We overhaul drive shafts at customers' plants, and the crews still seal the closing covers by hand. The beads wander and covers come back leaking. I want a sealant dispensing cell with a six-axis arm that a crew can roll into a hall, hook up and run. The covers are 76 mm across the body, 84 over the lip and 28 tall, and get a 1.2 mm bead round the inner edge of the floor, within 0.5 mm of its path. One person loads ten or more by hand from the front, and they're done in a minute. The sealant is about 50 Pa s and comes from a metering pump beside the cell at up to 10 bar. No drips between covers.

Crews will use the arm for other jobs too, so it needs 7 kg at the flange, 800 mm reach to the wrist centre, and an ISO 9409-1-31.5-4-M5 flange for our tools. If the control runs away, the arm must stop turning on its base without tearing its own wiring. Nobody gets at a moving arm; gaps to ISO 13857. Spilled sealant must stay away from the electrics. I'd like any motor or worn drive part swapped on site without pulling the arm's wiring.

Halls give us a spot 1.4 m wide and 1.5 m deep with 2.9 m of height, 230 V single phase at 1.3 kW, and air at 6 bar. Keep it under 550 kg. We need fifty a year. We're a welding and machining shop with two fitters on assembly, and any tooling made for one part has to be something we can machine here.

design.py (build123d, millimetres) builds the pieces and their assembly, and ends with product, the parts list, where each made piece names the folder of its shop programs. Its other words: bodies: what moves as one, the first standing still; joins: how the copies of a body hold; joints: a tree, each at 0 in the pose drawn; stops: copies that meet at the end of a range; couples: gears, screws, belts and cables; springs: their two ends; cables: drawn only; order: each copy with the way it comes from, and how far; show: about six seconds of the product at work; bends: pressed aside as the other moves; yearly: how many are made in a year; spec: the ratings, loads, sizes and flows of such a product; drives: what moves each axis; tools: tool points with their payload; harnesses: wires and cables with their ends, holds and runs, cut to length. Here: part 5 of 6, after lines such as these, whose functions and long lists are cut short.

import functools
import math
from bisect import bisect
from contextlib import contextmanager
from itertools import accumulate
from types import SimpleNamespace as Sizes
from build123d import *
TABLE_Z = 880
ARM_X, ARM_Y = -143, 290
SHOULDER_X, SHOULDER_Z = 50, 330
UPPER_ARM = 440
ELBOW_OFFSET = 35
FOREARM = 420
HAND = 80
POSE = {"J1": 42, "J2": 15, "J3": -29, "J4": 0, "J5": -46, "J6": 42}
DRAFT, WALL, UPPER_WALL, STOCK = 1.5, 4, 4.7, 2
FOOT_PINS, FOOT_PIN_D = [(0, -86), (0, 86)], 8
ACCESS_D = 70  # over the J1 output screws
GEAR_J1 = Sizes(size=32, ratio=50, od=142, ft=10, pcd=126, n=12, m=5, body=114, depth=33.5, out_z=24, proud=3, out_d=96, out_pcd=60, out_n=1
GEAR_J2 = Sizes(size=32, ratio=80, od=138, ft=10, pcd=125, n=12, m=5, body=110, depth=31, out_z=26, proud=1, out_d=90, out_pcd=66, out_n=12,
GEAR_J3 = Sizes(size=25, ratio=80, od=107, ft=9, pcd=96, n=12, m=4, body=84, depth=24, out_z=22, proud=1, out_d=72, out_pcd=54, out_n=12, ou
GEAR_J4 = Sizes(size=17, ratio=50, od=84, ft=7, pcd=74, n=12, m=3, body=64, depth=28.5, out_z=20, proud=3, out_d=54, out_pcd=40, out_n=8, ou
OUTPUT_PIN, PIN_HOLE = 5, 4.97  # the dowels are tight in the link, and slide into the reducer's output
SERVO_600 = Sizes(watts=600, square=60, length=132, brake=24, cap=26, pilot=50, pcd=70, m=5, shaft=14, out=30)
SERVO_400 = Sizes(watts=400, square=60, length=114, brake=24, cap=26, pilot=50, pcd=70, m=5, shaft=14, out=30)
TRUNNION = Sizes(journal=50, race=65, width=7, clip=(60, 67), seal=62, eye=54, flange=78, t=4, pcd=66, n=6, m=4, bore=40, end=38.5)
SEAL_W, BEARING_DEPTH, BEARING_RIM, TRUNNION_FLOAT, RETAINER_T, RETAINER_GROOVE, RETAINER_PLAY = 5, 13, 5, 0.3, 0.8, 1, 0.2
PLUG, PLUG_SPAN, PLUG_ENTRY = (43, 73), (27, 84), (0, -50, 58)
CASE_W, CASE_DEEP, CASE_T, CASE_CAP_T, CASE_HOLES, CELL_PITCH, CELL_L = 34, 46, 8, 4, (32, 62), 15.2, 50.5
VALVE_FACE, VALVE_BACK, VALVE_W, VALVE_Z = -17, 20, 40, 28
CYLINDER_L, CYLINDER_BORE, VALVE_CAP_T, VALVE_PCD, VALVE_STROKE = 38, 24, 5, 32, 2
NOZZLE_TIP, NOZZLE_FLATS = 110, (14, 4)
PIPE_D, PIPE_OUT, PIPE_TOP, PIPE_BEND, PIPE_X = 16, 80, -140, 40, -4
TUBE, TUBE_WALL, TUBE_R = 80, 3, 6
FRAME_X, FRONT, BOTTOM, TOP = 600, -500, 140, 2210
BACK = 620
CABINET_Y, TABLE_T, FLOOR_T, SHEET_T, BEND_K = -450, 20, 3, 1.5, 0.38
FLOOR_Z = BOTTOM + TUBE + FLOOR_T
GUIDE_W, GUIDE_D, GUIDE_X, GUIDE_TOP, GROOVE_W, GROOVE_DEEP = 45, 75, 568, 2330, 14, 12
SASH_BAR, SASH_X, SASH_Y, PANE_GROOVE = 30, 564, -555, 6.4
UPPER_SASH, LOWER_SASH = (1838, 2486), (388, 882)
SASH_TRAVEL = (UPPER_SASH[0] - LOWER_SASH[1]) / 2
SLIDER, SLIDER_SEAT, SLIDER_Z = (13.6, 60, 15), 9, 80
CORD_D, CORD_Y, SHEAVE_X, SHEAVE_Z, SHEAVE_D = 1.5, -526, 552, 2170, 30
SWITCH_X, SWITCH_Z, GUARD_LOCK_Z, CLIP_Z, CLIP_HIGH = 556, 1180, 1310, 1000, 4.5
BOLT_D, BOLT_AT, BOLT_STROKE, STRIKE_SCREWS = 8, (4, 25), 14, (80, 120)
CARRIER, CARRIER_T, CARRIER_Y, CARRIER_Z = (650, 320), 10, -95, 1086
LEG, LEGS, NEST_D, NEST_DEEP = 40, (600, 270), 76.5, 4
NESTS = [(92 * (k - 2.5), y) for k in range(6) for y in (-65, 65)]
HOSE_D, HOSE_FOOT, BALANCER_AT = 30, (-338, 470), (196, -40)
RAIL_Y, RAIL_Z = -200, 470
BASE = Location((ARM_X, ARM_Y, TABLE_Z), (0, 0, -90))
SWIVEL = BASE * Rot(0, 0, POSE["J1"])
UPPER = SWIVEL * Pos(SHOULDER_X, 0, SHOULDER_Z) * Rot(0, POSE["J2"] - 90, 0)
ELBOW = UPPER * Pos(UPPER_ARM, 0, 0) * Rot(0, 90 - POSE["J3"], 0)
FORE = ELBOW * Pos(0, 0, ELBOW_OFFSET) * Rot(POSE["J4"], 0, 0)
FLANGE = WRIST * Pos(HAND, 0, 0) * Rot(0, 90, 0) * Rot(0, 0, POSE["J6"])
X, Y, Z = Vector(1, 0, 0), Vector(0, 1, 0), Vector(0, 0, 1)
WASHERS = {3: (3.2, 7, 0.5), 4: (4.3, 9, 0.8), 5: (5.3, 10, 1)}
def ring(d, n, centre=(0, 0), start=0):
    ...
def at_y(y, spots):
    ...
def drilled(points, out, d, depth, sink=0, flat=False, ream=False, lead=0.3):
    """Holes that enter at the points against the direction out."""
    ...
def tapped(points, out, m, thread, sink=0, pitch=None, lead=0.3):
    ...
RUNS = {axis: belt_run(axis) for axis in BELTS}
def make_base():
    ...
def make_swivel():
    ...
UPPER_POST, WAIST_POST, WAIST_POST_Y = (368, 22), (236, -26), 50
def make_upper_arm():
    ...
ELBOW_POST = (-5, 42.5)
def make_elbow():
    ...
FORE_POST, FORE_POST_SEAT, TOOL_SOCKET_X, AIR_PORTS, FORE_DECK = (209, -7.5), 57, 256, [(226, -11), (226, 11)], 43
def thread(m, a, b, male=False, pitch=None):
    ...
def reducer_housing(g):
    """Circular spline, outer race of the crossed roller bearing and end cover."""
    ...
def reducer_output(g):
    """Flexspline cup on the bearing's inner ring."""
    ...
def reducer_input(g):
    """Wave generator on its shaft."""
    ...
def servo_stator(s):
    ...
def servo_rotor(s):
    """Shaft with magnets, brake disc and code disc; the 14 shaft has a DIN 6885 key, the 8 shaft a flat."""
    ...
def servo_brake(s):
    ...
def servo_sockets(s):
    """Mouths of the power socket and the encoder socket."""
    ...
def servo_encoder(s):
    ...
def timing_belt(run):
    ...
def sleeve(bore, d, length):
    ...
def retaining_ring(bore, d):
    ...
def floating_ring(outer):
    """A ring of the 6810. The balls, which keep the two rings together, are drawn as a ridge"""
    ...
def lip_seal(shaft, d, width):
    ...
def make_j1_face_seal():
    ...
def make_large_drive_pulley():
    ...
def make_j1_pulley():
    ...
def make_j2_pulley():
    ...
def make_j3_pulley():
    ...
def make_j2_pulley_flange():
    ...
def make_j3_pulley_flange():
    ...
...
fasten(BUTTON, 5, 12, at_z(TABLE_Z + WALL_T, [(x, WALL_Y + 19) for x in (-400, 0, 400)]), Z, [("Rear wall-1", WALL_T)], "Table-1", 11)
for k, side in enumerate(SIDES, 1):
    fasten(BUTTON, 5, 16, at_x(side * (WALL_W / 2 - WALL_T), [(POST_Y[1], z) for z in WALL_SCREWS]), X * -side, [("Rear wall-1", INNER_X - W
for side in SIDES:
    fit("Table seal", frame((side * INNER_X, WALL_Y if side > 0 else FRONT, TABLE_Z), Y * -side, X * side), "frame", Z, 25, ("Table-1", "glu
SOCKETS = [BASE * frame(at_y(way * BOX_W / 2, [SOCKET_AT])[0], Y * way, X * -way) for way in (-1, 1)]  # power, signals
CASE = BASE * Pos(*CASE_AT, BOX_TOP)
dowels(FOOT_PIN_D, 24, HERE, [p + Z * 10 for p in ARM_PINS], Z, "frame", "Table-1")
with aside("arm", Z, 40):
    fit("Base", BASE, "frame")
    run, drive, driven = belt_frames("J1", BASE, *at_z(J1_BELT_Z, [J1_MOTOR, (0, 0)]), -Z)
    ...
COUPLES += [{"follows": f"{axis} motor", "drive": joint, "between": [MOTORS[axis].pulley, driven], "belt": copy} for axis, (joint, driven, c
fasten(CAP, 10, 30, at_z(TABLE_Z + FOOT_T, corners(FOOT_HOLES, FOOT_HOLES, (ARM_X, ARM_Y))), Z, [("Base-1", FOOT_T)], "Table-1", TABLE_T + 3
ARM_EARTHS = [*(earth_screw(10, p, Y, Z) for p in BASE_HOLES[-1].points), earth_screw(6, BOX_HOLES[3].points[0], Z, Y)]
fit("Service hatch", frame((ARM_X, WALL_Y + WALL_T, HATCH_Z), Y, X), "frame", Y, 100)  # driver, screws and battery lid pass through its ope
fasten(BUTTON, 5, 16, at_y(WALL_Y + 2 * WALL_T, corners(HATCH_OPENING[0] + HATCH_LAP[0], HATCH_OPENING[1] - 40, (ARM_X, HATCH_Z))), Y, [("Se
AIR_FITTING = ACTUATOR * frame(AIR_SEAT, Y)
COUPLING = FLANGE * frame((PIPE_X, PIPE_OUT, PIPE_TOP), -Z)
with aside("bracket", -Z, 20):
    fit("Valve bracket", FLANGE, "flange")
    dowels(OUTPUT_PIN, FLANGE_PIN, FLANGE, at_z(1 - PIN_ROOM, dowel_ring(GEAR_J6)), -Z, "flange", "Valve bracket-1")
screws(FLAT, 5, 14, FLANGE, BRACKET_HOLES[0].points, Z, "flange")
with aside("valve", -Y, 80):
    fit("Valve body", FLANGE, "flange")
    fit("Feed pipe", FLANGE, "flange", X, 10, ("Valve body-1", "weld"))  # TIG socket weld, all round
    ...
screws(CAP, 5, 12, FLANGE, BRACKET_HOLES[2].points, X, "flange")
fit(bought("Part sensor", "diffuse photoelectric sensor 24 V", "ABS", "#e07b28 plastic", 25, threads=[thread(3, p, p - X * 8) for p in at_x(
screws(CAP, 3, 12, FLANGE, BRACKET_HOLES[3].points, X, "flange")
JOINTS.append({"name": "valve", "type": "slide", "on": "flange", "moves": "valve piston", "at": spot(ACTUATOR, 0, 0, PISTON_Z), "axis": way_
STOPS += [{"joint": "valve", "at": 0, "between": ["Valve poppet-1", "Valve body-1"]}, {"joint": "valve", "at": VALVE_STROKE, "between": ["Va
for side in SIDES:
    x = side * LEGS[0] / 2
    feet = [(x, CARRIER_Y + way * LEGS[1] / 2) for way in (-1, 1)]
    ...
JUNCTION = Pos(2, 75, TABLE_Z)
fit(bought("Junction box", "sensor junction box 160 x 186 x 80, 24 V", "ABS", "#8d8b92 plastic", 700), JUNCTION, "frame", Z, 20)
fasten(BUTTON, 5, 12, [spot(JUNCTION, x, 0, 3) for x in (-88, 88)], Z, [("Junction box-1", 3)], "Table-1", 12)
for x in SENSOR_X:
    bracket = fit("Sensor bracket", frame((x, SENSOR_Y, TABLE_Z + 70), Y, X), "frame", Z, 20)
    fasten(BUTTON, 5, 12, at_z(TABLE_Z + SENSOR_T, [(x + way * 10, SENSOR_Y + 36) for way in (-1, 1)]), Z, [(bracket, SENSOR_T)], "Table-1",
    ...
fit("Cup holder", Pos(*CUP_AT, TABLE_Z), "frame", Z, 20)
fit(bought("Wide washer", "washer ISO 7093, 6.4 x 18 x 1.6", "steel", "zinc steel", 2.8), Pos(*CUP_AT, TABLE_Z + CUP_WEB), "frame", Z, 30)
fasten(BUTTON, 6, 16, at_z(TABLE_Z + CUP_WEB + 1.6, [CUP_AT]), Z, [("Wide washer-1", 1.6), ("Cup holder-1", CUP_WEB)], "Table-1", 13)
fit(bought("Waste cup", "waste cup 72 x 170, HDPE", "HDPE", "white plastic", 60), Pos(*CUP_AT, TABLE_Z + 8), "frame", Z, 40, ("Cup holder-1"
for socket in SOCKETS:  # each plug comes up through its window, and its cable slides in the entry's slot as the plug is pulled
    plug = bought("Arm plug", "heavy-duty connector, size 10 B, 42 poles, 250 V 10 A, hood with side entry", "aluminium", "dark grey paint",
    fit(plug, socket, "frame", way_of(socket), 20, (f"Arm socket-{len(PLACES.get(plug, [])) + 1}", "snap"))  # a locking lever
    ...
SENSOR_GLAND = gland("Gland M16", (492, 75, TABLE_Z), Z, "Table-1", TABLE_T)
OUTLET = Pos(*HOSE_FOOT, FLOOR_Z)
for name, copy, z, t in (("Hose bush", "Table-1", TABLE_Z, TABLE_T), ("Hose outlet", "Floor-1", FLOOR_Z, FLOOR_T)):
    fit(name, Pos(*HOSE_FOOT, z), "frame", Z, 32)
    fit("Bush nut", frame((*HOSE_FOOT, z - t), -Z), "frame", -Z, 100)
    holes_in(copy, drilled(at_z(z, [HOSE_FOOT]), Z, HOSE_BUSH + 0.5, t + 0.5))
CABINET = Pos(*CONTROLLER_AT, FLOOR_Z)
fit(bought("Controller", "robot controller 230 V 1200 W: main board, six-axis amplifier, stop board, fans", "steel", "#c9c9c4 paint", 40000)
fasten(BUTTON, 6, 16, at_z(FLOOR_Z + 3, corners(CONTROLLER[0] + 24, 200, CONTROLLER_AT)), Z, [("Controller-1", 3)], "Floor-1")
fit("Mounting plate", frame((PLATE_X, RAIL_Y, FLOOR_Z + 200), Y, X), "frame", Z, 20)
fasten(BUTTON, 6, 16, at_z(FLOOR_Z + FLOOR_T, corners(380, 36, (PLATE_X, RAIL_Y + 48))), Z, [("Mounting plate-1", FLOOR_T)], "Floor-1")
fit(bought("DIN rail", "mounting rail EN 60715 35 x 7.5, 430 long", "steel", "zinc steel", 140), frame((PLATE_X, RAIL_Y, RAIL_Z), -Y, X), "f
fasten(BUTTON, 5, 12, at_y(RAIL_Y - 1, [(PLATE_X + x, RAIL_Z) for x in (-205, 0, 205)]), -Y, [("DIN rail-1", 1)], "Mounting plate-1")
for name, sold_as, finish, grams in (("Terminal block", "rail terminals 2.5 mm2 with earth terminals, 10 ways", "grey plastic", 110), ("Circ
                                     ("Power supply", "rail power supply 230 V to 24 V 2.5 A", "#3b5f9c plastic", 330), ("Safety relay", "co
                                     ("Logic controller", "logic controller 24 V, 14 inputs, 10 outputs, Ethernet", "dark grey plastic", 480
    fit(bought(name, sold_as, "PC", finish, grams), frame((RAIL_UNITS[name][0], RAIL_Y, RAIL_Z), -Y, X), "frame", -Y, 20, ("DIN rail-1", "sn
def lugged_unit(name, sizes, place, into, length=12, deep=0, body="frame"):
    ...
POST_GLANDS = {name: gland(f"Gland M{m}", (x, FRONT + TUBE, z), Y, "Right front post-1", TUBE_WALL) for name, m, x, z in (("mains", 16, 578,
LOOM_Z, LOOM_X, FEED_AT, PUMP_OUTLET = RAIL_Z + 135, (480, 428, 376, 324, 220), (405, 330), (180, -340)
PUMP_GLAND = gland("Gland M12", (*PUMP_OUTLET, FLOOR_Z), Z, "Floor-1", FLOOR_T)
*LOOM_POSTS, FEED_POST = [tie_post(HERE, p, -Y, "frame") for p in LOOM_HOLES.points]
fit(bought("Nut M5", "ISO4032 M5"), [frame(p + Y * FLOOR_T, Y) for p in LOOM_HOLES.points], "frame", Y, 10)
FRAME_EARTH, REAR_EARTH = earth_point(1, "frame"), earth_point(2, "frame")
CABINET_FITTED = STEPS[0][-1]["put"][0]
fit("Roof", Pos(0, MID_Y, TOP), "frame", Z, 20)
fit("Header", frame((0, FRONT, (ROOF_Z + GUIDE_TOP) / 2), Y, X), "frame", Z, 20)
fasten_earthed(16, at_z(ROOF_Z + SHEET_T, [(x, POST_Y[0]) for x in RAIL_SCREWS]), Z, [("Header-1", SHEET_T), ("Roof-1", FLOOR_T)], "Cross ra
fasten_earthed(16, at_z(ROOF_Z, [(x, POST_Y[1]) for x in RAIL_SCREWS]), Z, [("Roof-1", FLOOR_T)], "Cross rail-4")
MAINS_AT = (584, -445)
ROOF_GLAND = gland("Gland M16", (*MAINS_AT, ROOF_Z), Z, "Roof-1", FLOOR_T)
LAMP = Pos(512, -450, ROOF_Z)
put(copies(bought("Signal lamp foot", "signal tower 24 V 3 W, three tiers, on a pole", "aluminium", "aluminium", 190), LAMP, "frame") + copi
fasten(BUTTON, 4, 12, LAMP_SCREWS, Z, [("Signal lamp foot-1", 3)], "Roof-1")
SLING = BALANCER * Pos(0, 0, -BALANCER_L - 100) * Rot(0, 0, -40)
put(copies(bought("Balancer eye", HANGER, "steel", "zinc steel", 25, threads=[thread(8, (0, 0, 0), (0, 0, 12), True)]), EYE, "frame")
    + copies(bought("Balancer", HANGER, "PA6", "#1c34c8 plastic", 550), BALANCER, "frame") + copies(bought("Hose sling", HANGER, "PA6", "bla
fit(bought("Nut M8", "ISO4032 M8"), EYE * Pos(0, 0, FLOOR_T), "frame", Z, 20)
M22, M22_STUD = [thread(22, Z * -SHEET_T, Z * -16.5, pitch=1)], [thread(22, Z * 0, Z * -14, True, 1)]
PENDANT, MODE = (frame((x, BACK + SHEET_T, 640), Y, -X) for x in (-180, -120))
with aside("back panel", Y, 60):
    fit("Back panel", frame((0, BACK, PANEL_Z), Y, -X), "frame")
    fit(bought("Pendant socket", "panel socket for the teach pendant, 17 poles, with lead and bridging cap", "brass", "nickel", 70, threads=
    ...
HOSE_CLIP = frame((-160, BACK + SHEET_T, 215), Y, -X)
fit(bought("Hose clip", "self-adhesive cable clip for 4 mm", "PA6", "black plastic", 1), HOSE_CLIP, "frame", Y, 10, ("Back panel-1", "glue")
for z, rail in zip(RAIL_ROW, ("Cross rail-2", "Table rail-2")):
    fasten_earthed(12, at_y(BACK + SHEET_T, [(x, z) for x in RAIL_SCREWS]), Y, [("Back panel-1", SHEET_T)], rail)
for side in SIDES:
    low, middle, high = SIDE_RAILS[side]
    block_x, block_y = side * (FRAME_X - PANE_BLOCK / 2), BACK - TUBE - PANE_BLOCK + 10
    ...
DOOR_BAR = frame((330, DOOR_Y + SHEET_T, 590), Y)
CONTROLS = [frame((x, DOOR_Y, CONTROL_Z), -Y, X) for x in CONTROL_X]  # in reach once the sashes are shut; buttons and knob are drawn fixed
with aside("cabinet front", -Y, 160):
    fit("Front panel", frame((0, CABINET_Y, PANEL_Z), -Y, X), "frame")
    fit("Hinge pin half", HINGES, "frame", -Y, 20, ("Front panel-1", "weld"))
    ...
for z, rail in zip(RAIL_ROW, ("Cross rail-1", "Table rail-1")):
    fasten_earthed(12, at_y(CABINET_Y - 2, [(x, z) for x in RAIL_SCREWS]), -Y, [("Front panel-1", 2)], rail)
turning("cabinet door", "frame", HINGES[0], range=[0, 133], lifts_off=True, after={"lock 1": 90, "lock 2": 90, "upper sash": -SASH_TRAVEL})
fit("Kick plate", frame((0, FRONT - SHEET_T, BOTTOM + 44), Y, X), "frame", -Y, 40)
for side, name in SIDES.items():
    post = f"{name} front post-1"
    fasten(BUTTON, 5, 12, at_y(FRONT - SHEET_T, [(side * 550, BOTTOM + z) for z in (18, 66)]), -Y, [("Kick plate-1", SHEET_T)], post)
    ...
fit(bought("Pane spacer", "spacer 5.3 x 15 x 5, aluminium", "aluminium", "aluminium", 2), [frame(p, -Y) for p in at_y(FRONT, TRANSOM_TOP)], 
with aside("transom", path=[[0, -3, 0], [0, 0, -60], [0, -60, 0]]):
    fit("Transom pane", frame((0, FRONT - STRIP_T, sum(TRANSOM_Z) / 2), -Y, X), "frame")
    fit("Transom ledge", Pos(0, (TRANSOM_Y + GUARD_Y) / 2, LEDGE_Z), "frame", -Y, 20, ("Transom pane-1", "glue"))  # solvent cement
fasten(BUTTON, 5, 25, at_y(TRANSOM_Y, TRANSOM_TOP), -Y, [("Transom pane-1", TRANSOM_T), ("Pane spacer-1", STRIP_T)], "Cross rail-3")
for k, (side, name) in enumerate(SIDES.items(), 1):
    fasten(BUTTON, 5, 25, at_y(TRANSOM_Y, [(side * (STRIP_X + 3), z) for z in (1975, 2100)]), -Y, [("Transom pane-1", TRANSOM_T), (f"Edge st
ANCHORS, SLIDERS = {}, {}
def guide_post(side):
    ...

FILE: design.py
def sash(name, span, sliders, anchor_z):
    body, stile = f"{name.lower()} sash", f"{name} stile"
    thick = PANELS[f"{name} pane"].t
    with aside(body, path=[[14, 0, 0], [0, -150, 0]]):
        rails = [fit("Sash rail", frame((-SASH_X, SASH_Y, span[0] + SASH_BAR / 2), X, -Z), body)]
        stiles = {side: fit(stile, frame((side * (SASH_X - SASH_BAR / 2), SASH_Y, span[0] + SASH_BAR), Z, X * side), body, Z, 20) for side in (1, -1)}
        pane = fit(f"{name} pane", frame((0, SASH_Y - PANE_GROOVE / 2 + thick, sum(span) / 2), -Y, X), body, Z, 700)
        rails.append(fit("Sash rail", frame((-SASH_X, SASH_Y, span[1] - SASH_BAR / 2), X, Z), body, Z, 20))
        JOINS.extend([pane, edge, "glue"] for edge in (*rails, *stiles.values()))  # glazing silicone fills the groove all round
        for side, copy in stiles.items():
            x = side * (SASH_X - SASH_BAR / 2)
            for rail, z, out in zip(rails, span, (-Z, Z)):
                holes_in(rail, drilled([Vector(x, SASH_Y, z)], out, 11, 4))
                fasten(BUTTON, 6, 40, [Vector(x, SASH_Y, z) - out * 9], out, [(rail, SASH_BAR - 9)], copy, 22, body)
            for z in sliders:
                place = frame((side * SASH_X, SASH_Y, span[0] + z), X * side, Y)
                SLIDERS[name, side, z] = slider = fit("Slider", place, body, X * side, 20)
                fasten(CAP, 4, 30, [spot(place, u, v, SLIDER_SEAT) for u, v in SLIDER_SCREWS], X * side, [(slider, SLIDER_SEAT)], copy, 23, body)
            post = frame((x, SASH_Y + SASH_BAR / 2, span[0] + anchor_z), Y, Z)
            fit("Cord anchor", post, body, Y, 20)
            holes_in(copy, tapped([post.position], Y, 5, SASH_BAR + 2))
            ANCHORS[name, side] = spot(post, 0, 0, CORD_Y - SASH_Y - SASH_BAR / 2)
        if name == "Lower":  # it comes 8 from the door switch's head as the sashes meet
            tag = bought("Door tag", "coded actuator for the RFID safety switch", "PBT-GF30", "black plastic", 14)
            lugged_unit(tag, DOOR_TAG, frame((SASH_X - SASH_BAR / 2, SASH_Y + SASH_BAR / 2, SWITCH_Z - SASH_TRAVEL), Y, X), stiles[1], 16, SASH_BAR + 2, body)
        else:  # locked down, this sash holds the lower one up by the ropes
            place = frame((SASH_X - SASH_BAR / 2, SASH_Y + SASH_BAR / 2, span[0]), Y, -X)
            strike = fit(bought("Lock strike", "coded strike for the guard lock", "stainless steel 304", "stainless steel", 150), place, body, Y, 15)
            fasten(BUTTON, 5, 30, [spot(place, 0, z, 4) for z in STRIKE_SCREWS], Y, [(strike, 4)], stiles[1], SASH_BAR + 2, body)


guide_post(-1)
sash("Lower", LOWER_SASH, (SLIDER_Z, 414), 200)
TOP_SLIDER = GUIDE_TOP - 1.5 * SLIDER[1] - UPPER_SASH[0]
sash("Upper", UPPER_SASH, (SLIDER_Z, TOP_SLIDER), 140)
guide_post(1)
DUCT = Pos(-GUIDE_X - GUIDE_W - 9, FRONT - 24, 165)
fit(bought("Side duct", "cable duct 18 x 40, PVC, 2150 long", "PVC", "white plastic", 480), DUCT, "frame", -X, 20)
fasten(BUTTON, 4, 10, [spot(DUCT, 7.5, 0, z) for z in (75, 1075, 2075)], -X, [("Side duct-1", 1.5)], "Left guide post-1")
BUTTONS = frame((GUIDE_X + GUIDE_W / 2 + 1, FRONT - GUIDE_D, 1120), -Y, X)
STATION_HOLE = spot(BUTTONS, -4, -20, 0)
fit(bought("Cable sleeve", "insulating bush 13 x 11.5 x 78", "PA6", "black plastic", 3), frame(STATION_HOLE, Y), "frame", -Y, 90, ("Right guide post-1", "glue"))
lugged_unit(bought("Button station", "control station for profiles, three push buttons, 24 V", "aluminium", "#b4b6b8 paint", 420, threads=[thread(22, (0, 75, STATION[2]), (0, 75, STATION[2] - 16), pitch=1)]),
            STATION, BUTTONS, "Right guide post-1", 8, 6.5)
fit(bought("Emergency stop", "emergency stop button 40 mm, 2 break contacts, 24 V", "PA6", "#c0281e plastic", 40, threads=M22_STUD), BUTTONS * Pos(0, 75, STATION[2]), "frame", -Y, 20)
DOOR_SWITCH = lugged_unit(bought("Door interlock", "coded RFID safety switch 24 V, two channels, assured range 10 mm", "PBT-GF30", "black plastic", 70), INTERLOCK, frame((SWITCH_X, FRONT, SWITCH_Z), -Y, X), "Right front post-1")
GUARD_LOCK, BOLT_LOCK = frame((SWITCH_X, FRONT, GUARD_LOCK_Z), -Y, X), "guard lock 24 V with bistable solenoid bolt, 1000 N, coded, two channels"
put(copies(bought("Guard lock", BOLT_LOCK, "PBT-GF30", "#d9a81e plastic", 140), GUARD_LOCK, "frame") + copies(bought("Guard bolt", BOLT_LOCK, "stainless steel 304", "stainless steel", 8), GUARD_LOCK, "guard bolt"), -Y, 15)
fasten(BUTTON, 4, 12, [spot(GUARD_LOCK, x, y, 3) for x, y in lugs(INTERLOCK[1])], -Y, [("Guard lock-1", 3)], "Right front post-1")
SWITCH_HOLE, LOCK_HOLE = Vector(SWITCH_X, FRONT, TABLE_Z + 20), spot(GUARD_LOCK, 0, -25, 0)  # the switch's yellow lead runs down the post's face
fit(bought("Cable clip", "self-adhesive cable clip for 5 mm", "PA6", "black plastic", 1), frame((SWITCH_X, FRONT, CLIP_Z), -Y, X), "frame", -Y, 10, ("Right front post-1", "glue"))
fit(bought("Grommet", "push-in grommet 13 x 10", "rubber EPDM", "black rubber", 0.5), frame(SWITCH_HOLE, -Y), "frame", -Y, 10, ("Right front post-1", "press"))
holes_in("Right guide post-1", drilled([STATION_HOLE], -Y, 13, GUIDE_D + 0.5))
holes_in("Right front post-1", drilled([STATION_HOLE + Y * GUIDE_D, SWITCH_HOLE, LOCK_HOLE], -Y, 13, TUBE_WALL + 1))
JOINTS += [{"name": "upper sash", "type": "slide", "on": "frame", "moves": "upper sash", "at": [0, SASH_Y, UPPER_SASH[0]], "axis": Z, "range": [-SASH_TRAVEL, 0]},
           {"name": "lower sash", "type": "slide", "on": "frame", "moves": "lower sash", "at": [0, SASH_Y, LOWER_SASH[1]], "axis": Z, "range": [0, SASH_TRAVEL]},
           {"name": "guard bolt", "type": "slide", "on": "frame", "moves": "guard bolt", "at": spot(GUARD_LOCK, *BOLT_AT, INTERLOCK[2]), "axis": -Y, "range": [0, BOLT_STROKE], "after": {"upper sash": -SASH_TRAVEL}}]
COUPLES.append({"follows": "lower sash", "drive": "upper sash", "ratio": -1, "cable": True})
STOPS += [{"joint": "upper sash", "at": -SASH_TRAVEL, "between": ["Sash rail-3", "Sash rail-2"]}, {"joint": "upper sash", "at": 0, "between": [SLIDERS["Upper", -1, TOP_SLIDER], SLIDERS["Top", -1]]},
          *[{"joint": "guard bolt", "at": at, "between": ["Guard bolt-1", "Guard lock-1"]} for at in (0, BOLT_STROKE)]]

fit("Carrier", Pos(0, CARRIER_Y, CARRIER_Z), "frame", Z, 30, ("Carrier bearer-1", "rests"))
JOINS.append(["Carrier-1", "Carrier bearer-2", "rests"])
fit(bought("Closing cover", "closing cover for a drive shaft, 76 across", "steel", "bright steel", 105, prop=True), [Pos(x, CARRIER_Y + y, CARRIER_Z + CARRIER_T - NEST_DEEP) for x, y in NESTS], "frame", Z, 20, ("Carrier-1", "rests"))

# Rails. 230 V, 6 A: mains cable, terminals, main switch and breaker C10 feed the controller and the power supply (Mains, Cabinet, Feed).
# 24 V, 2.5 A: the power supply feeds safety relay, logic controller, sensors, lamp and solenoid (Cabinet). Its 0 V is bonded to the earth terminals, as PELV to EN 60204-1 (Supply earth).
# The controller's six-axis amplifier drives the motors at 200 V (J2 3.4 A, J1 and J3 2.4 A, wrist 0.9 A, peaks three times that); its brake output gives
# 24 V, 0.3 A to each brake, its main board 5 V to each encoder and 24 V to the tool socket (Robot power, Robot signals, Arm, Tool lead); its fans run inside it.
# The arm's base and connector box have earth leads of their own (Arm earth, Box earth).
# 6 V: four cells keep the encoders' counts through the battery board (Cells, Arm).
# The emergency stop (Station) opens two contacts of the safety relay, which drop the amplifier's contactors (EES in Cabinet).
# Sash switch (Interlock) and guard lock (Guard lock) open two more, on the controller's fence input (EAS in Cabinet).
# The controller answers on two channels each: the stop buttons of pendant and controller (ESPB), safe standstill (STILL) and automatic mode (AUTO OUT), all in Stop return.
# RELEASE from the logic controller is only a request: the safety relay draws the bolt once both STILL channels are on.
# With the key at teach (Mode) the controller passes over the fence, at 250 mm/s and under the enabling switch of its pendant, which is plugged in for that (Pendant).
# Buttons (Station, Cabinet), carrier sensors (Sensor 1, Sensor 2, Sensors) and part sensor are inputs, lamp (Lamp), valve (Solenoid) and pump (Pump) outputs of the logic controller.
# The safety relay's fifth contact passes 24 V to the outputs for valve and pump. Any stop button opens it, and so does an open guard in automatic mode.
# Air: shut-off valve, filter regulator and solenoid stand outside the cabinet (Shop air, Isolated air, Air, Valve air). The metering pump is a machine of its own, outside the cell.
# The sashes' wire ropes end in screw nipples, by which their length is set; the nipples are left out
# The conduit carries the pump's sealant hose, the valve's air and the part sensor's lead, and is drawn as one cable
ROPE_R = (GROOVES["Cord sheave"][0][0] + CORD_D) / 2
CABLES = [{"d": CORD_D, "finish": "stainless steel", "through": [["lower sash", ANCHORS["Lower", side], Z], ["frame", [side * (SHEAVE_X + ROPE_R), CORD_Y, SHEAVE_Z], Z], ["frame", [side * SHEAVE_X, CORD_Y, SHEAVE_Z + ROPE_R], X * -side],
                                                            ["frame", [side * (SHEAVE_X - ROPE_R), CORD_Y, SHEAVE_Z], -Z], ["upper sash", ANCHORS["Upper", side], -Z]]} for side in SIDES]
CABLES.append({"d": HOSE_D, "finish": "black rubber", "through": [
    ["frame", [HOSE_FOOT[0], BACK, 90], -Y], ["frame", [*HOSE_FOOT, FLOOR_Z - OUTLET_TAIL - 2], Z], ["frame", [*HOSE_FOOT, TABLE_Z + 150], Z], ["frame", [-290, 455, 1330], [0.32, -0.08, 0.94]], ["frame", [-62, 300, 1724], [0.48, -0.6, 0.64]],
    ["frame", spot(SLING, -20, 0, 0), way_of(SLING, X)], ["frame", spot(SLING, 20, 0, 0), way_of(SLING, X)], ["frame", [285, -105, 1720], [0.05, 0.05, -1]], ["flange", spot(COUPLING, 0, 0, 24), -Z]]})


# ================================================================ Wiring
def end(on, by, place, at, out, **words):
    return {"on": on, "by": by, "at": spot(place, at), "out": way_of(place, out), **{k: way_of(place, v) if k in ("row", "exit") else v for k, v in words.items()}}


def hold(place, at, along, tie=None):
    return {**({"tie": tie} if tie else {}), "at": spot(place, at), "along": way_of(place, Vector(along).normalized())}


def via(place, *points):
    return [spot(place, p) for p in points]


# Free lengths between ends and holds.
FREE = {
    "power/box": 60, "signals/box": 44, "backup/box": 90, "air in 1/box": 90, "air in 2/box": 115, "J1 power/box": 120, "J1 encoder/box": 120, "box/base": 145, "base/swivel": 390,
    "elbow/J4 power": 125, "elbow/J4 encoder": 130, "fore/air out 1": 60, "fore/air out 2": 60, "fore/tool": 85, "socket/plug": 45, "holder/board": 90, "post 4/contacts": 115,
    "swivel/upper": 380, "upper/fork": 180, "fork/elbow": 265, "elbow/fore": 222, "swivel/J2 power": 125,
    "upper/J3 power": 110, "fore/J5 power": 145, "fore/J6 power": 100, "swivel/J2 encoder": 135, "upper/J3 encoder": 115,
    "fore/J5 encoder": 135, "fore/J6 encoder": 100, "switch/door": 95, "door earth/door": 115, "start/door": 225, "reset/door": 165, "door/post 1": 435,
    "post 1/frame earth": 270, "post 5/stop input": 230, "post 1/post 2": 54, "post 2/post 3": 55, "post 3/post 4": 55, "post 4/post 5": 110, "post 1/line": 110,
    "post 2/breaker": 110, "post 3/supply": 125, "post 4/relay": 130, "post 5/logic": 105, "fused/feed": 105, "earth/feed": 120, "supply in/feed": 145, "feed/robot in": 480,
    "Sensor 1 from/Sensor 1 end": 155, "Sensor 2 from/Sensor 2 end": 200, "Mains from/Mains 1": 582, "Mains 1/Mains 2": 1560, "Mains 2/Mains end": 565,
    "Lamp from/Lamp 1": 1500, "Lamp 1/Lamp end": 755, "Interlock from/Interlock 1": 136, "Interlock 1/Interlock 2": 360, "Interlock 2/Interlock end": 640, "Station from/Station 1": 600,
    "Station 1/Station end": 515, "Station end/stop": 120, "Station end/buttons": 190, "Guard lock from/Guard lock 1": 755, "Guard lock 1/Guard lock end": 500,
    "Sensors from/Sensors 1": 455, "Sensors 1/Sensors end": 1160, "Robot power from/Robot power end": 840, "Robot signals from/Robot signals end": 840,
    "Arm earth from/Arm earth end": 460, "Box earth from/Box earth end": 235, "supply 0V/earth": 115, "Pendant from/Pendant end": 620, "Mode from/Mode end": 600,
    "Network from/Network end": 80, "Solenoid from/Solenoid 1": 155, "Solenoid 1/Solenoid end": 1240, "Air from/Air end": 55, "Valve air from/Valve air 1": 345, "Valve air 1/Valve air end": 370,
    "Part signal from/Part signal end": 1170, "Tool air from/Tool air 1": 90, "Tool air 1/Tool air end": 125, "Tool signal from/Tool signal 1": 130,
    "Tool signal 1/Tool signal end": 255, "Pump from/Pump 1": 1008, "Pump 1/Pump end": 220, "Shop air from/Shop air end": 380, "Isolated air from/Isolated air end": 53, "Stop return from/Stop return end": 375,
}


def leg(a, b, *points, **words):
    return {"via": [a, FREE.get(f"{a}/{b}", 0), *points, b], **words}


ROBOT_CORES = {"power": [], "signals": []}


def socket_pin(socket, net, colour, amps):
    """The next free pin of one of the base's sockets, and its core in the cable to the controller."""
    ROBOT_CORES[socket].append((net, colour, amps))
    return len(ROBOT_CORES[socket])


TOOL_NETS = [("24V", "brown"), ("0V", "blue"), ("IN1", "white"), ("IN2", "green"), ("IN3", "yellow"), ("OUT1", "grey"), ("OUT2", "pink"), ("OUT3", "red")]


def tool_plug(way, mate):
    """One half of the in-line pair behind the tool socket, just inside the forearm's opening."""
    return {"by": "PicoBlade 8", "at": spot(FORE, 238, 0, -4), "out": way_of(FORE, Z * way), "row": way_of(FORE, Y), "body": "forearm", "mates": mate, "fitted_in_place": True}

def arm_harness():
    ends = {name: end("Connector box-1", "heavy-duty 42", socket, (0, 0, -8), -Z, drawn=f"Arm socket-{k}", amps=10, row=Y, keyed="coding pins") for k, (name, socket) in enumerate(zip(ROBOT_CORES, SOCKETS), 1)}
    ends.update(backup={"board": "Battery board-1", "ref": "J2"}, tool=tool_plug(-1, "Tool lead.plug"))
    wires, cables = [], []
    for k, (axis, m) in enumerate(MOTORS.items()):
        power, signal = servo_sockets(m.sizes)
        size, amps = {600: (20, 3.4), 400: (22, 2.4), 100: (26, 0.9)}[m.sizes.watts]
        late = {"after": "J6 belt-1"} if axis in ("J4", "J5", "J6") else {}
        late["fitted_in_place"] = axis != "J1"  # the crimped contacts are drawn through the joints, and pushed into their housings there
        ends[f"{axis} power"] = end(m.encoder, "Micro-Fit 2x3", m.place, power, X, row=Y, **late)
        ends[f"{axis} encoder"] = end(m.encoder, "JST GH 7", m.place, signal, X, row=Y, **late)
        for pin_no, (net, colour, load) in enumerate((("U", "red", amps), ("V", "white", amps), ("W", "black", amps), ("PE", "green-yellow", 0), ("BRAKE", "orange", 0.3), ("BRAKE 0V", "blue", 0.3)), 1):
            source = socket_pin("power", f"{axis} {net}", colour, load)
            wires.append([f"{axis} {net}", f"power.{source}", f"{axis} power.{pin_no}", f"AWG{size} PTFE 600 V {colour}" if pin_no < 5 else f"AWG26 PTFE {colour}", load])
        cores = [[f"{axis} {net}", str(socket_pin("signals", f"{axis} {net}", colour, load)), str(n), colour, load]
                 for n, (net, colour, load) in enumerate((("5V", "red", 0.1), ("0V", "black", 0.1), ("DATA+", "blue", 0.02), ("DATA-", "white", 0.02), ("SCREEN", "screen", 0)), 1)]
        cables.append({"kind": "4x0.05 screened star quad FEP robot cable", "d": 2, "from": "signals", "to": f"{axis} encoder", "cores": cores})  # cores 0.55 across, folded double in the socket's crimps
        wires += [[net, f"backup.{2 * k + n}", f"{axis} encoder.{5 + n}", f"AWG28 PTFE {colour}", 0.001] for n, net, colour in ((1, f"BAT{k + 1}", "violet"), (2, "GND", "grey"))]
    for n, (net, colour) in enumerate(TOOL_NETS, 1):
        source = socket_pin("signals", f"TOOL {net}", colour, 0.2)
        wires.append([f"TOOL {net}", f"signals.{source}", f"tool.{n}", f"AWG26 PTFE {colour}", 0.2])
    for k in (1, 2):
        ends[f"air in {k}"] = end(f"Air port-{k + 2}", "fitting", BASE, BOX_HOLES[1].points[k - 1] + Y * 7, Y)
        ends[f"air out {k}"] = end(f"Air port-{k}", "fitting", FORE, (*AIR_PORTS[k - 1], FORE_DECK - 7), -Z)
        cables.append({"kind": "PU hose 2x1.2", "d": 2, "from": f"air in {k}", "to": f"air out {k}"})
    ties = {"base": (BASE, (-59, 53, 29), (1, -0.2, -0.2)), "swivel": (SWIVEL, (21.5, 73, 263), (0.3, 0, 1)), "upper": (UPPER, (WAIST_POST[0], 64, WAIST_POST[1] + 9), (1, 0.9, 0)), "fork": (UPPER, (368, 76, 13), X),
            "elbow": (ELBOW, (ELBOW_POST[0], 0, ELBOW_OFFSET - 1), X), "fore": (FORE, (FORE_POST[0], 0, 0.5), X)}
    holds = {"box": hold(BASE, (-166, 6, 62), (0.2, 0.4, -1)), **{name: hold(*tie, POSTS[name]) for name, tie in ties.items()}}
    # The bundle is tied over a wrap of tape to a post on both sides of each joint, each behind a cover, and lies loose and greased between them.
    # It runs 214 along the J4 axis (890 degrees a metre) and 180 along that of J1 (945); its thickest members, 2 across, bear 1000.
    runs = [*[leg(name, "box") for name in ("power", "signals", "backup", "air in 1", "air in 2", "J1 power", "J1 encoder")],
            leg("box", "base", *via(BASE, (-156, 28, 38), (-140, 40, 31), (-114, 50, 25), (-86, 55, 29)), cover="ties"),
            leg("base", "swivel", *via(BASE, (-26, 40, 14), (-4, 10, 13), (0, 0, 40), (0, 0, 195)), *via(SWIVEL, (6, 16, 225), (13, 55, 233))),
            leg("swivel", "upper", *via(SWIVEL, (36, 78, 302), (48, 60, 327)), *via(UPPER, (4, 32, 0), (36, 16, 0), (180, 26, -14))),
            leg("upper", "fork", *via(UPPER, (270, 79, -14), (320, 78, 4)), cover="ties"),
            leg("fork", "elbow", *via(UPPER, (400, 77, 26), (430, 79, 36), (445, 78, 17), (441, 58, 1)), *via(ELBOW, (-2, 36, 0), (-18, 14, -4), (-42, 3, 12), (-32, 1, 32))),
            leg("elbow", "fore", *via(FORE, (48, 0, 0), (125, 0, 0), (165, 0, -6))),
            leg("fore", "air out 1", *via(FORE, (230, -8, 10))), leg("fore", "air out 2", *via(FORE, (230, 8, 10))), leg("fore", "tool", *via(FORE, (224, 12, -10), (224, 14, -30)))]
    for plug, side in (("power", -1), ("encoder", 1)):
        runs += [leg("swivel", f"J2 {plug}", *via(SWIVEL, (12, 76 + 4 * side, 294), (-20, 76, 290))), leg("upper", f"J3 {plug}", *via(UPPER, (205, 36, -10), (204, 38, 8))),
                 leg("elbow", f"J4 {plug}", *via(ELBOW, (18, 10, 36), (18, 28, 48), (-2, 32, 54), (-20, 38, 62))),
                 leg("fore", f"J5 {plug}", *via(FORE, (236, 20, 12), (265, 22, 27), (298, 30, 30))), leg("fore", f"J6 {plug}", *via(FORE, (222, -14, 4), (204, -26, 2), (210, -40, 0)))]
    return {"name": "Arm", "after": "Air port-4", "ends": ends, "holds": holds, "runs": runs, "wires": wires, "cables": cables}


def terminals(unit, way, shift=0, tier=0):
    x, _, h, deep = RAIL_UNITS[unit]
    return end(f"{unit}-1", "ferrule", HERE, (x + shift, RAIL_Y + 22 + 20 * tier - deep, RAIL_Z + way * h / 2), Z * way, row=X, pitch=5)


def on_controller(by, y, z):
    return end("Controller-1", by, CABINET, (CONTROLLER[0] / 2, y, z), X, row=Y, pitch=5)


# The pins of the brown, blue, black and white cores in round sensor plugs (IEC 60947-5-2).
SENSOR_PINS = {"M8 3": (1, 3, 4), "M12 4": (1, 3, 4, 2)}


def core_pin(plug, k):
    return str(SENSOR_PINS[plug["by"]][k - 1] if plug["by"] in SENSOR_PINS else k)


def single(name, kind, d, first, last, cores, way=(), after="Button station-1"):
    """One cable or hose; its way lists holds and points in turn."""
    names, points, holds = [f"{name} from"], [[]], {}
    for stop in way:
        if isinstance(stop, dict):
            names.append(f"{name} {len(names)}")
            holds[names[-1]] = stop
            points.append([])
        else:
            points[-1].append(stop)
    names.append(f"{name} end")
    cable = {"kind": kind, "d": d, "from": names[0], "to": names[-1], **({"cores": [[net, core_pin(first, k), core_pin(last, k), colour, amps] for k, (net, colour, amps) in enumerate(cores, 1)]} if cores else {})}
    return {"name": name, "after": after, "ends": {names[0]: first, names[-1]: last}, "holds": holds, "runs": [leg(a, b, *p) for a, b, p in zip(names, names[1:], points)], "cables": [cable]}


def signals(nets):
    return [(net, colour, 0.1) for net, colour in zip(nets.split(", "), ("brown", "blue", "black", "white", "grey", "pink", "green", "yellow", "red"))]


def cabinet_loom():
    ends = {"line": terminals("Terminal block", 1), "breaker": terminals("Circuit breaker", 1), "supply": terminals("Power supply", 1), "relay": terminals("Safety relay", 1), "logic": terminals("Logic controller", 1),
            "switch": end("Main switch-1", "ferrule", CONTROLS[2], (0, -28, -45), -Y, row=X, pitch=10), "frame earth": FRAME_EARTH, "door earth": DOOR_EARTH,
            "start": end("Contact block-1", "ferrule", CONTROLS[0], (0, -20, -36), -Y, row=X, pitch=10), "reset": end("Contact block-2", "ferrule", CONTROLS[1], (0, -20, -36), -Y, row=X, pitch=10),
            "contacts": terminals("Safety relay", 1, tier=1), "stop input": on_controller("ferrule", -90, 370)}
    holds = {f"post {k}": hold(HERE, (x, RAIL_Y - 14, LOOM_Z - 10), X, post) for k, (x, post) in enumerate(zip(LOOM_X, LOOM_POSTS), 1)}
    holds["door"] = hold(HERE, DOOR_BAR.position + Vector(9.5, 39, 0), Z, "Tie stud-1")
    runs = [leg(name, "door") for name in ("switch", "door earth", "start", "reset")] + [leg("door", "post 1", (365, -405, 510), (440, -350, 480), (515, -275, 540), cover="grey spiral"), leg("post 1", "frame earth"), leg("post 4", "contacts"), leg("post 5", "stop input", cover="ties")]
    runs += [leg(f"post {k}", f"post {k + 1}") for k in range(1, 5)] + [leg(f"post {k}", name) for k, name in enumerate(("line", "breaker", "supply", "relay", "logic"), 1)]
    mains = [("L", "line.1", "switch.1", "brown"), ("N", "line.2", "switch.2", "blue"), ("L1", "switch.3", "breaker.1", "black"), ("N1", "switch.4", "breaker.2", "blue"),
             ("PE", "line.3", "frame earth.1", "green-yellow"), ("PE", "line.4", "door earth.1", "green-yellow")]
    low = [("+24V", "supply.1", "relay.1", "red"), ("0V", "supply.2", "relay.2", "white"), ("+24V", "supply.3", "logic.1", "red"), ("0V", "supply.4", "logic.2", "white"),
           ("+24V", "supply.5", "start.1", "red"), ("START", "start.2", "logic.3", "grey"), ("+24V", "supply.6", "reset.1", "red"), ("RESET", "reset.2", "relay.3", "grey"),
           ("+24V", "supply.7", "relay.4", "red"), ("SAFE 24V", "relay.5", "logic.4", "orange"), ("RELEASE", "logic.5", "relay.6", "grey"),
           *[(net, f"contacts.{k}", f"stop input.{k}", "orange") for k, net in enumerate(("EES1", "EES11", "EES2", "EES21", "EAS1", "EAS11", "EAS2", "EAS21"), 1)]]
    wires = [[*w[:3], f"1.5 mm2 flex {w[3]}", 6 * (w[0] != "PE")] for w in mains] + [[*w[:3], f"0.5 mm2 flex {w[3]}", 0.5] for w in low]
    return {"name": "Cabinet", "after": "@cabinet front", "ends": ends, "holds": holds, "runs": runs, "wires": wires}


def cabinet_feed():
    ends = {"fused": terminals("Circuit breaker", -1), "earth": terminals("Terminal block", -1, -18), "supply in": terminals("Power supply", -1), "robot in": on_controller("ferrule", -130, 60)}
    wires = [[net, source, f"{load}.{k}", f"1.5 mm2 flex {colour}", amps * (net != "PE")] for n, (load, amps) in enumerate((("supply in", 0.4), ("robot in", 5.3)))
             for k, (net, source, colour) in enumerate((("L2", f"fused.{1 + n}", "black"), ("N2", f"fused.{3 + n}", "blue"), ("PE", f"earth.{1 + n}", "green-yellow")), 1)]
    runs = [leg("fused", "feed"), leg("earth", "feed"), leg("supply in", "feed"), leg("feed", "robot in", (335, -245, 250), (250, -275, 236), (110, -285, 240), cover="grey sleeve")]
    return {"name": "Feed", "after": CABINET_FITTED, "ends": ends, "holds": {"feed": hold(HERE, (FEED_AT[0] - 9, RAIL_Y - 14, FEED_AT[1]), Z, FEED_POST)}, "runs": runs, "wires": wires}


def in_post(name, *points):
    """Down the right front post and out through its gland."""
    at = POST_GLANDS[name]["at"]
    return [*points, (at.X, -478, at.Z + 75), (at.X, -460, at.Z + 12), POST_GLANDS[name]]


def station_cable():
    """Its jacket ends under the rail: the stop's four cores go on to the safety relay, the buttons' four to the logic controller."""
    cores = signals("STOP 1, STOP 11, STOP 2, STOP 21, +24V, CYCLE, PURGE, REQUEST")
    harness = single("Station", "8x0.5 cable", 8.6, end("Button station-1", "lead", HERE, STATION_HOLE, Y), {"by": "strip", "at": (370, -300, 335), "along": -X}, cores,
                     [*in_post("station", STATION_HOLE + Vector(-6, 102, -14), STATION_HOLE + Vector(-18, 112, -70)), (565, -345, 610), (530, -330, 400), (440, -305, 335)])
    harness["ends"].update(stop=terminals("Safety relay", -1, 10), buttons=terminals("Logic controller", -1, 55, tier=1))
    harness["runs"] += [leg("Station end", "stop"), leg("Station end", "buttons", (290, -250, 350))]
    harness["wires"] = [[net, f"Station end.{k + 1}", f"{('stop', 'buttons')[k // 4]}.{k % 4 + 1}", f"0.5 mm2 flex {colour}", amps] for k, (net, colour, amps) in enumerate(cores)]
    return harness


def robot_cable(k, name, kind, d):
    tail = spot(SOCKETS[k], PLUG_ENTRY)
    plug = end(f"Arm socket-{k + 1}", "heavy-duty 42", HERE, tail, -Z, drawn=f"Arm plug-{k + 1}", amps=10, keyed="coding pins")
    return single(f"Robot {name}", kind, d, end("Controller-1", "lead", CABINET, at_y(CONTROLLER[1] / 2 + 20, CONTROLLER_GLANDS)[k], Y), plug, ROBOT_CORES[name], [(tail.X, 270, 400), (tail.X, 445, 580)], "Controller-1")


def earth_lead(name, after, first, last, *points):
    a, b = f"{name} from", f"{name} end"
    return {"name": name, "after": after, "ends": {a: first, b: last}, "runs": [leg(a, b, *via(BASE, *points))], "wires": [["PE", f"{a}.1", f"{b}.1", "4 mm2 flex green-yellow"]]}


def sensor_lead(k, place):
    x, way = place.position.X, (1, -1)[k - 1]
    return single(f"Sensor {k}", "3x0.14 cable", 3.5, end(f"Carrier sensor-{k}", "lead", place, (0, -CARRIER_SENSOR[1] / 2, 15), -Y), end("Junction box-1", "M8 3", JUNCTION, (80, -12, 130 - 40 * k), X, keyed="label"),
                  signals(f"+24V, 0V, CARRIER {k}"), [(x + 22 * way, -4, place.position.Z - 50), (x + 42 * way, 30, place.position.Z - 45)], "Waste cup-1")


HARNESSES = [
    arm_harness(), cabinet_loom(), cabinet_feed(), *[sensor_lead(k, place) for k, place in enumerate(PLACES["Carrier sensor"], 1)],
    {"name": "Tool lead", "after": "Tool socket-1", "ends": {"socket": end("Tool socket-1", "lead", FORE, (TOOL_SOCKET_X, 0, FORE_DECK - 7), -Z, row=Y, pitch=1.1), "plug": tool_plug(1, "Arm.tool")},
     "runs": [leg("socket", "plug")], "wires": [[f"TOOL {net}", f"socket.{n}", f"plug.{n}", f"AWG26 PTFE {colour}", 0.2] for n, (net, colour) in enumerate(TOOL_NETS, 1)]},
    {"name": "Cells", "after": "Battery holder-1", "ends": {"holder": end("Battery holder-1", "lead", CASE, (0, 12, -CASE_DEEP), -Z, row=X, pitch=3), "board": {"board": "Battery board-1", "ref": "J1"}},
     "runs": [leg("holder", "board")], "wires": [["CELLS", "holder.1", "board.1", "AWG26 red", 0.001], ["GND", "holder.2", "board.2", "AWG26 black", 0.001]]},
    single("Mains", "3x1.5 grey cable", 8.6, {"by": "open", "at": (*MAINS_AT, 2800), "out": -Z}, terminals("Terminal block", -1, 14), [("L", "brown", 6), ("N", "blue", 6), ("PE", "green-yellow", 0)],
           [ROOF_GLAND, *in_post("mains"), (565, -345, 700), (540, -290, 440), (500, -245, 365)], ROOF_GLAND["by"]),
    single("Lamp", "4x0.25 cable", 4.8, end("Signal lamp foot-1", "lead", LAMP, (28, 0, 0), -Z), terminals("Logic controller", -1, 55), signals("RED, 0V, AMBER, GREEN"),
           [*in_post("lamp"), (530, -360, 700), (500, -335, 400), (380, -320, 330), (265, -270, 360)], "Signal lamp foot-1"),
    single("Interlock", "4x0.25 yellow cable", 4.8, end("Door interlock-1", "lead", DOOR_SWITCH, (0, -INTERLOCK[1] / 2, 12), -Y), terminals("Safety relay", -1, -12), signals("+24V, 0V, GUARD 1, GUARD 2"),
           [{"by": "Cable clip-1", "at": (SWITCH_X, FRONT - CLIP_HIGH, CLIP_Z), "along": -Z}, *in_post("interlock", *via(Pos(SWITCH_HOLE), (0, -13, 28), (0, 1, 0), (0, 26, -50))), (540, -355, 660), (510, -345, 420), (390, -330, 350), (300, -295, 370)], "Door interlock-1"),
    single("Guard lock", "5x0.25 cable", 4.9, end("Guard lock-1", "lead", HERE, LOCK_HOLE, Y), terminals("Safety relay", -1, tier=1), signals("+24V, 0V, LOCKED 1, LOCKED 2, UNLOCK"),
           [*in_post("lock", LOCK_HOLE + Vector(-12, 40, -40)), (535, -360, 570), (490, -320, 420), (400, -280, 375), (325, -268, 372)], "Guard lock-1"),
    station_cable(),
    single("Stop return", "10x0.25 cable", 6.8, on_controller("D-sub 9", -135, 370), terminals("Safety relay", 1, tier=2), signals("ESPB1, 0V, ESPB11, ESPB2, ESPB21, STILL 1, STILL 2, AUTO OUT 1, AUTO OUT 2"),
           [(100, -280, 605), (210, -272, 635), (280, -256, 620)], CABINET_FITTED),
    single("Sensors", "4x0.75 cable", 8.6, end("Junction box-1", "M12 4", JUNCTION, (80, 18, 22), X), terminals("Logic controller", -1, 25), signals("+24V, 0V, CARRIER 1, CARRIER 2"),
           [(280, 95, TABLE_Z + 6), (390, 82, TABLE_Z + 40), (455, 76, TABLE_Z + 78), SENSOR_GLAND, (520, -60, 460), (520, -235, 320), (400, -335, 270), (235, -285, 320)], CABINET_FITTED),
    robot_cable(0, "power", "36x0.75 screened cable", 18.5), robot_cable(1, "signals", "40x0.14 screened twisted pair cable", 13),
    earth_lead("Arm earth", CABINET_FITTED, ARM_EARTHS[0], REAR_EARTH, (-60, 112, 55), (-135, 130, 22), (-175, 142, -10), (-190, 120, -110)),
    earth_lead("Box earth", ARM_EARTHS[2]["on"], *ARM_EARTHS[1:], (-90, 92, 100), (-155, 94, 152)),
    {"name": "Supply earth", "after": CABINET_FITTED, "ends": {"supply 0V": terminals("Power supply", 1, 15, tier=2), "earth": terminals("Terminal block", 1, -24)},
     "runs": [leg("supply 0V", "earth")], "wires": [["0V>PE", "supply 0V.1", "earth.1", "1.5 mm2 flex green-yellow"]]},
    single("Pendant", "17x0.14 screened cable", 8, end("Pendant socket-1", "lead", PENDANT, (0, 0, -10), -Z), end("Controller-1", "M23 17", CABINET, (60, CONTROLLER[1] / 2, 340), Y, fitted_in_place=True), [], after="@back panel"),
    single("Mode", "4x0.5 cable", 6, end("Mode contacts-1", "ferrule", MODE, (0, 0, -SHEET_T - 44), -Z, row=X, pitch=6), end("Controller-1", "M12 4", CABINET, (120, CONTROLLER[1] / 2, 340), Y),
           signals("AUTO 1, AUTO 11, TEACH 1, TEACH 11"), after="@back panel"),
    single("Network", "Cat6", 5.8, end("Logic controller-1", "RJ45", HERE, (115, RAIL_Y - 40, RAIL_Z + 25), -X, row=Y), end("Controller-1", "RJ45", CABINET, (CONTROLLER[0] / 2, -100, 262), X, row=Y), [], after=CABINET_FITTED),
    single("Solenoid", "2x0.5 cable", 4.8, end("Solenoid valve-1", "lead", SOLENOID, (AIR_VALVE[0] / 2, -22, 22), X), terminals("Logic controller", -1, -15), signals("DISPENSE, 0V"),
           [(-55, BACK + 50, 385), SOLENOID_HOLD, (-30, 450, 232), (35, 200, 232), (35, -215, 232), (150, -300, 290)], "@back panel"),

    single("Isolated air", "PU hose 8x6", 8, end("Air isolator-1", "fitting", AIR_ISOLATOR, (SHUT_OFF[0] / 2, 0, 22), X), end("Air regulator-1", "fitting", AIR_REGULATOR, (-REGULATOR[0] / 2, 20, 22), -X), [], after="@back panel"),
    single("Air", "PU hose 6x4", 6, end("Air regulator-1", "fitting", AIR_REGULATOR, (REGULATOR[0] / 2, 20, 22), X), end("Solenoid valve-1", "fitting", SOLENOID, (-AIR_VALVE[0] / 2, 15, 22), -X), [], after="@back panel"),
    single("Valve air", "PU hose 4x2.5", 4, end("Solenoid valve-1", "fitting", SOLENOID, (AIR_VALVE[0] / 2, 15, 22), X), end("Hose outlet-1", "fitting", OUTLET, (HOSE_BUSH / 2 - 1, 0, 8 - OUTLET_TAIL), X), [],
           [(-130, BACK + 15, 400), {"by": "Hose clip-1", "at": spot(HOSE_CLIP, 0, 0, CLIP_HIGH), "along": -Z}, (-170, BACK - 20, 115), (-220, BACK - 100, 125)], "Hose clip-1"),
    single("Part signal", "3x0.14 cable", 3.5, terminals("Logic controller", -1, -50), end("Hose outlet-1", "lead", OUTLET, (23.6, 0, 20), X), signals("+24V, 0V, PART"),
           [(115, -285, 385), (25, -225, 300), (0, 330, 232)], CABINET_FITTED),
    single("Tool air", "PU hose 4x2.5", 4, end("Hose coupling-1", "lead", FLANGE, (PIPE_X - 14, PIPE_OUT, PIPE_TOP - 15.5), Z), end("Air fitting-1", "fitting", AIR_FITTING, (0, 0, 14), Z), [],
           [hold(FLANGE, (PIPE_X - 10.3, PIPE_OUT, -70), Z, "Feed pipe-1")], "Part sensor-1"),
    single("Tool signal", "3x0.14 cable", 3.5, end("Hose coupling-1", "lead", FLANGE, (PIPE_X + 3, PIPE_OUT + 13.7, PIPE_TOP - 15.5), Z), end("Part sensor-1", "lead", FLANGE, (VALVE_BACK - 11, -42.5, 50), -Y), signals("+24V, 0V, PART"),
           [hold(FLANGE, (PIPE_X + 2.8, PIPE_OUT + 9.6, -30), Z, "Feed pipe-1"), *via(FLANGE, (12, 82, 20), (36, 35, 44), (36, -45, 50), (24, -62, 50))], "Part sensor-1"),
    single("Pump", "4x0.25 cable", 4.8, {"by": "open", "at": (PUMP_OUTLET[0], BACK, BOTTOM - 10), "out": -Y}, terminals("Logic controller", -1, 3), signals("RUN, 0V, RATE, READY"),
           [(PUMP_OUTLET[0], 0, BOTTOM - 10), (PUMP_OUTLET[0], -290, 160), PUMP_GLAND], CABINET_FITTED),
    single("Shop air", "PU hose 8x6", 8, {"by": "open", "at": (300, BACK + 24, BOTTOM - 10), "out": Z}, end("Air isolator-1", "fitting", AIR_ISOLATOR, (-SHUT_OFF[0] / 2, 0, 22), -X), [], after="@back panel"),
]


def reach(x, y, z):
    """The joints' travel that sets the nozzle plumb on a point, with the feed pipe kept clear of the forearm."""
    out = math.hypot(x - ARM_X, y - ARM_Y) - SHOULDER_X
    up = z + NOZZLE_TIP + HAND - TABLE_Z - SHOULDER_Z
    span, fore = math.hypot(out, up), math.hypot(FOREARM, ELBOW_OFFSET)
    j1 = math.degrees(math.atan2(x - ARM_X, ARM_Y - y))
    j2 = math.degrees(math.atan2(out, up) - math.acos((UPPER_ARM ** 2 + span ** 2 - fore ** 2) / (2 * UPPER_ARM * span)))
    j3 = math.degrees(math.acos((UPPER_ARM ** 2 + fore ** 2 - span ** 2) / (2 * UPPER_ARM * fore)) - math.atan2(ELBOW_OFFSET, FOREARM)) - 90
    return {axis: round(angle - POSE[axis], 2) for axis, angle in {"J1": j1, "J2": j2, "J3": j3, "J4": 0, "J5": j2 - j3 - 90, "J6": POSE["J6"] + 20}.items()}


def bead(nest):
    """Round the foot of a cover's wall, 1.5 over its floor."""
    x, y, z = nest[0], nest[1] + CARRIER_Y, CARRIER_Z + CARRIER_T - NEST_DEEP + 2.7
    rim = ring(NEST_D - 12, 12, (x, y))
    over = {"move": reach(x, y, z + 60), "seconds": 0.5}
    return [over, {"move": reach(*rim[-1], z), "seconds": 0.3}, {"move": {"valve": VALVE_STROKE}, "seconds": 0.1}, *[{"move": reach(*p, z), "seconds": 0.15, "steady": True} for p in rim],
            {"move": {"valve": 0}, "seconds": 0.1}, {**over, "seconds": 0.3}]


HOME = dict.fromkeys(POSE, 0)
SHOW = [{"move": {"upper sash": -SASH_TRAVEL}, "seconds": 0.8}, {"move": {"guard bolt": BOLT_STROKE}, "seconds": 0.1}, *bead(NESTS[10]), *bead(NESTS[1]),
        {"move": {"J1": -50, "J2": -22, "J3": 12, "J4": 60, "J5": -12, "J6": 70}, "seconds": 0.9},
        {"move": {"J1": -8, "J2": -18, "J3": 22, "J4": -60, "J5": -4, "J6": 20}, "seconds": 1},
        {"move": HOME, "seconds": 0.8}, {"move": {"guard bolt": 0}, "seconds": 0.1}, {"move": {"upper sash": 0}, "seconds": 0.8}]

FLOWS = [{"of": "sealant", "bar": 10, "in": spot(COUPLING, 0, 0, -3), "out": spot(FLANGE, 0, 0, NOZZLE_TIP - 2), "open": {"valve": VALVE_STROKE}, "shut": {"valve": 0}, "bore": 1}]


def placed(piece, name):
    return [place * piece for place in PLACES[name]]


if __name__ == "__main__":
    assembly = Compound(children=[
        *placed(make_left_front_post(), "Left front post"),  # Left front post
        *placed(make_side_rail(), "Side rail"),  # Side rail
        *placed(make_table_side_rail(), "Table side rail"),  # Table side rail
        *placed(make_rear_post(), "Rear post"),  # Rear post
        *placed(make_cross_rail(), "Cross rail"),  # Cross rail
        *placed(make_table_rail(), "Table rail"),  # Table rail
        *placed(make_bearer(), "Bearer"),  # Bearer
        *placed(make_right_front_post(), "Right front post"),  # Right front post
        *placed(make_castor_plate(), "Castor plate"),  # Castor plate
        *placed(weld_stud(5, 12), "Earth stud"),  # Earth stud
        *placed(make_castor_top(), "Castor top"),  # Castor top
        *placed(make_castor_fork(), "Castor fork"),  # Castor fork
        *placed(make_castor_wheel(), "Castor wheel"),  # Castor wheel
        *placed(screw(BUTTON, 8, 12), "Button screw M8x12"),  # Button screw M8x12
        *placed(make_floor(), "Floor"),  # Floor
        *placed(screw(BUTTON, 5, 16), "Button screw M5x16"),  # Button screw M5x16
        *placed(rivet_nut(5), "Rivet nut M5"),  # Rivet nut M5
        *placed(screw(BUTTON, 6, 16), "Button screw M6x16"),  # Button screw M6x16
        *placed(rivet_nut(6), "Rivet nut M6"),  # Rivet nut M6
        *placed(make_table(), "Table"),  # Table
        *placed(screw(FLAT, 6, 35), "Countersunk screw M6x35"),  # Countersunk screw M6x35
        *placed(make_rear_wall(), "Rear wall"),  # Rear wall
        *placed(make_table_seal(), "Table seal"),  # Table seal
        *placed(make_service_hatch(), "Service hatch"),  # Service hatch
        *placed(sleeve(5.3, 10, 0.6), "Contact washer"),  # Contact washer
        *placed(screw(BUTTON, 5, 12), "Button screw M5x12"),  # Button screw M5x12
        *placed(screw(BUTTON, 5, 10), "Button screw M5x10"),  # Button screw M5x10
        *placed(make_base(), "Base"),  # Base
        *placed(pin(FOOT_PIN_D, 24), "Dowel 8x24"),  # Dowel 8x24
        *placed(reducer_housing(GEAR_J1), "J1 reducer housing"),  # J1 reducer housing
        *placed(reducer_output(GEAR_J1), "J1 flexspline"),  # J1 flexspline
        *placed(reducer_input(GEAR_J1), "J1 wave generator"),  # J1 wave generator
        *placed(make_stop_ring(), "Stop ring"),  # Stop ring
        *placed(make_stop_block(), "Stop block"),  # Stop block
        *placed(make_stop_buffer(), "Stop buffer"),  # Stop buffer
        *placed(make_stop_dog(), "Stop dog"),  # Stop dog
        *placed(make_j1_bearing_plate(), "J1 bearing plate"),  # J1 bearing plate
        *placed(make_j1_pulley(), "J1 pulley"),  # J1 pulley
        *placed(screw(CAP, 3, 30), "Cap screw M3x30"),  # Cap screw M3x30
        *placed(screw(CAP, 4, 16), "Cap screw M4x16"),  # Cap screw M4x16
        *placed(make_j1_face_seal(), "J1 face seal"),  # J1 face seal
        *placed(servo_stator(SERVO_400), "Servo 400 W stator"),  # Servo 400 W stator
        *placed(servo_rotor(SERVO_400), "Servo 400 W rotor"),  # Servo 400 W rotor
        *placed(servo_brake(SERVO_400), "Servo 400 W brake"),  # Servo 400 W brake
        *placed(servo_encoder(SERVO_400), "Servo 400 W encoder"),  # Servo 400 W encoder
        *placed(make_large_drive_pulley(), "Large drive pulley"),  # Large drive pulley
        *placed(screw(SET, 4, 6), "Set screw M4x6"),  # Set screw M4x6
        *placed(make_j1_motor_plate(), "J1 motor plate"),  # J1 motor plate
        *placed(screw(CAP, 5, 12), "Cap screw M5x12"),  # Cap screw M5x12
        *placed(sleeve(*WASHERS[5]), "Washer M5"),  # Washer M5
        *placed(timing_belt(RUNS["J1"]), "J1 belt"),  # J1 belt
        *placed(standoff(5, 20, 8), "Tie post"),  # Tie post
        *placed(make_swivel(), "Swivel"),  # Swivel
        *placed(screw(FLAT, 5, 12), "Countersunk screw M5x12"),  # Countersunk screw M5x12
        *placed(pull_dowel(10), "Pull dowel 5x10"),  # Pull dowel 5x10
        *placed(pull_dowel(14), "Pull dowel 5x14"),  # Pull dowel 5x14
        *placed(diamond_pin(OUTPUT_PIN, 10), "Diamond pin 5x10"),  # Diamond pin 5x10
        *placed(diamond_pin(OUTPUT_PIN, 14), "Diamond pin 5x14"),  # Diamond pin 5x14
        *placed(make_j1_guide_tube(), "J1 guide tube"),  # J1 guide tube
        *placed(make_j1_keeper(), "J1 keeper"),  # J1 keeper
        *placed(screw(CAP, 4, 12), "Cap screw M4x12"),  # Cap screw M4x12
        *placed(pin(ACCESS_D + 0.3, WALL), "Access cap"),  # Access cap
        *placed(make_upper_arm(), "Upper arm"),  # Upper arm
        *placed(reducer_housing(GEAR_J2), "J2 reducer housing"),  # J2 reducer housing
        *placed(reducer_output(GEAR_J2), "J2 flexspline"),  # J2 flexspline
        *placed(reducer_input(GEAR_J2), "J2 wave generator"),  # J2 wave generator
        *placed(screw(CAP, 5, 20), "Cap screw M5x20"),  # Cap screw M5x20
        *placed(floating_ring(False), "Bearing 6810 inner ring"),  # Bearing 6810 inner ring
        *placed(floating_ring(True), "Bearing 6810 outer ring"),  # Bearing 6810 outer ring
        *placed(lip_seal(TRUNNION.journal, TRUNNION.seal, SEAL_W), "Shaft seal 50"),  # Shaft seal 50
        *placed(retaining_ring(*TRUNNION.clip), "Retaining ring 65"),  # Retaining ring 65
        *placed(make_trunnion(), "Trunnion"),  # Trunnion
        *placed(screw(CAP, 5, 16), "Cap screw M5x16"),  # Cap screw M5x16
        *placed(servo_stator(SERVO_600), "Servo 600 W stator"),  # Servo 600 W stator
        *placed(servo_rotor(SERVO_600), "Servo 600 W rotor"),  # Servo 600 W rotor
        *placed(servo_brake(SERVO_600), "Servo 600 W brake"),  # Servo 600 W brake
        *placed(servo_encoder(SERVO_600), "Servo 600 W encoder"),  # Servo 600 W encoder
        *placed(screw(CAP, 5, 14), "Cap screw M5x14"),  # Cap screw M5x14
        *placed(make_j2_pulley(), "J2 pulley"),  # J2 pulley
        *placed(make_j2_pulley_flange(), "J2 pulley flange"),  # J2 pulley flange
        *placed(screw(CAP, 4, 35), "Cap screw M4x35"),  # Cap screw M4x35
        *placed(timing_belt(RUNS["J2"]), "J2 belt"),  # J2 belt
        *placed(make_elbow(), "Elbow"),  # Elbow
        *placed(reducer_housing(GEAR_J3), "J3 reducer housing"),  # J3 reducer housing
        *placed(reducer_output(GEAR_J3), "J3 flexspline"),  # J3 flexspline
        *placed(reducer_input(GEAR_J3), "J3 wave generator"),  # J3 wave generator
        *placed(make_j3_pulley(), "J3 pulley"),  # J3 pulley
        *placed(make_j3_pulley_flange(), "J3 pulley flange"),  # J3 pulley flange
        *placed(timing_belt(RUNS["J3"]), "J3 belt"),  # J3 belt
        *placed(make_long_post(), "Long post"),  # Long post
        *placed(screw(FLAT, 5, 20), "Countersunk screw M5x20"),  # Countersunk screw M5x20
        *placed(reducer_housing(GEAR_J4), "J4 reducer housing"),  # J4 reducer housing
        *placed(reducer_output(GEAR_J4), "J4 flexspline"),  # J4 flexspline
        *placed(reducer_input(GEAR_J4), "J4 wave generator"),  # J4 wave generator
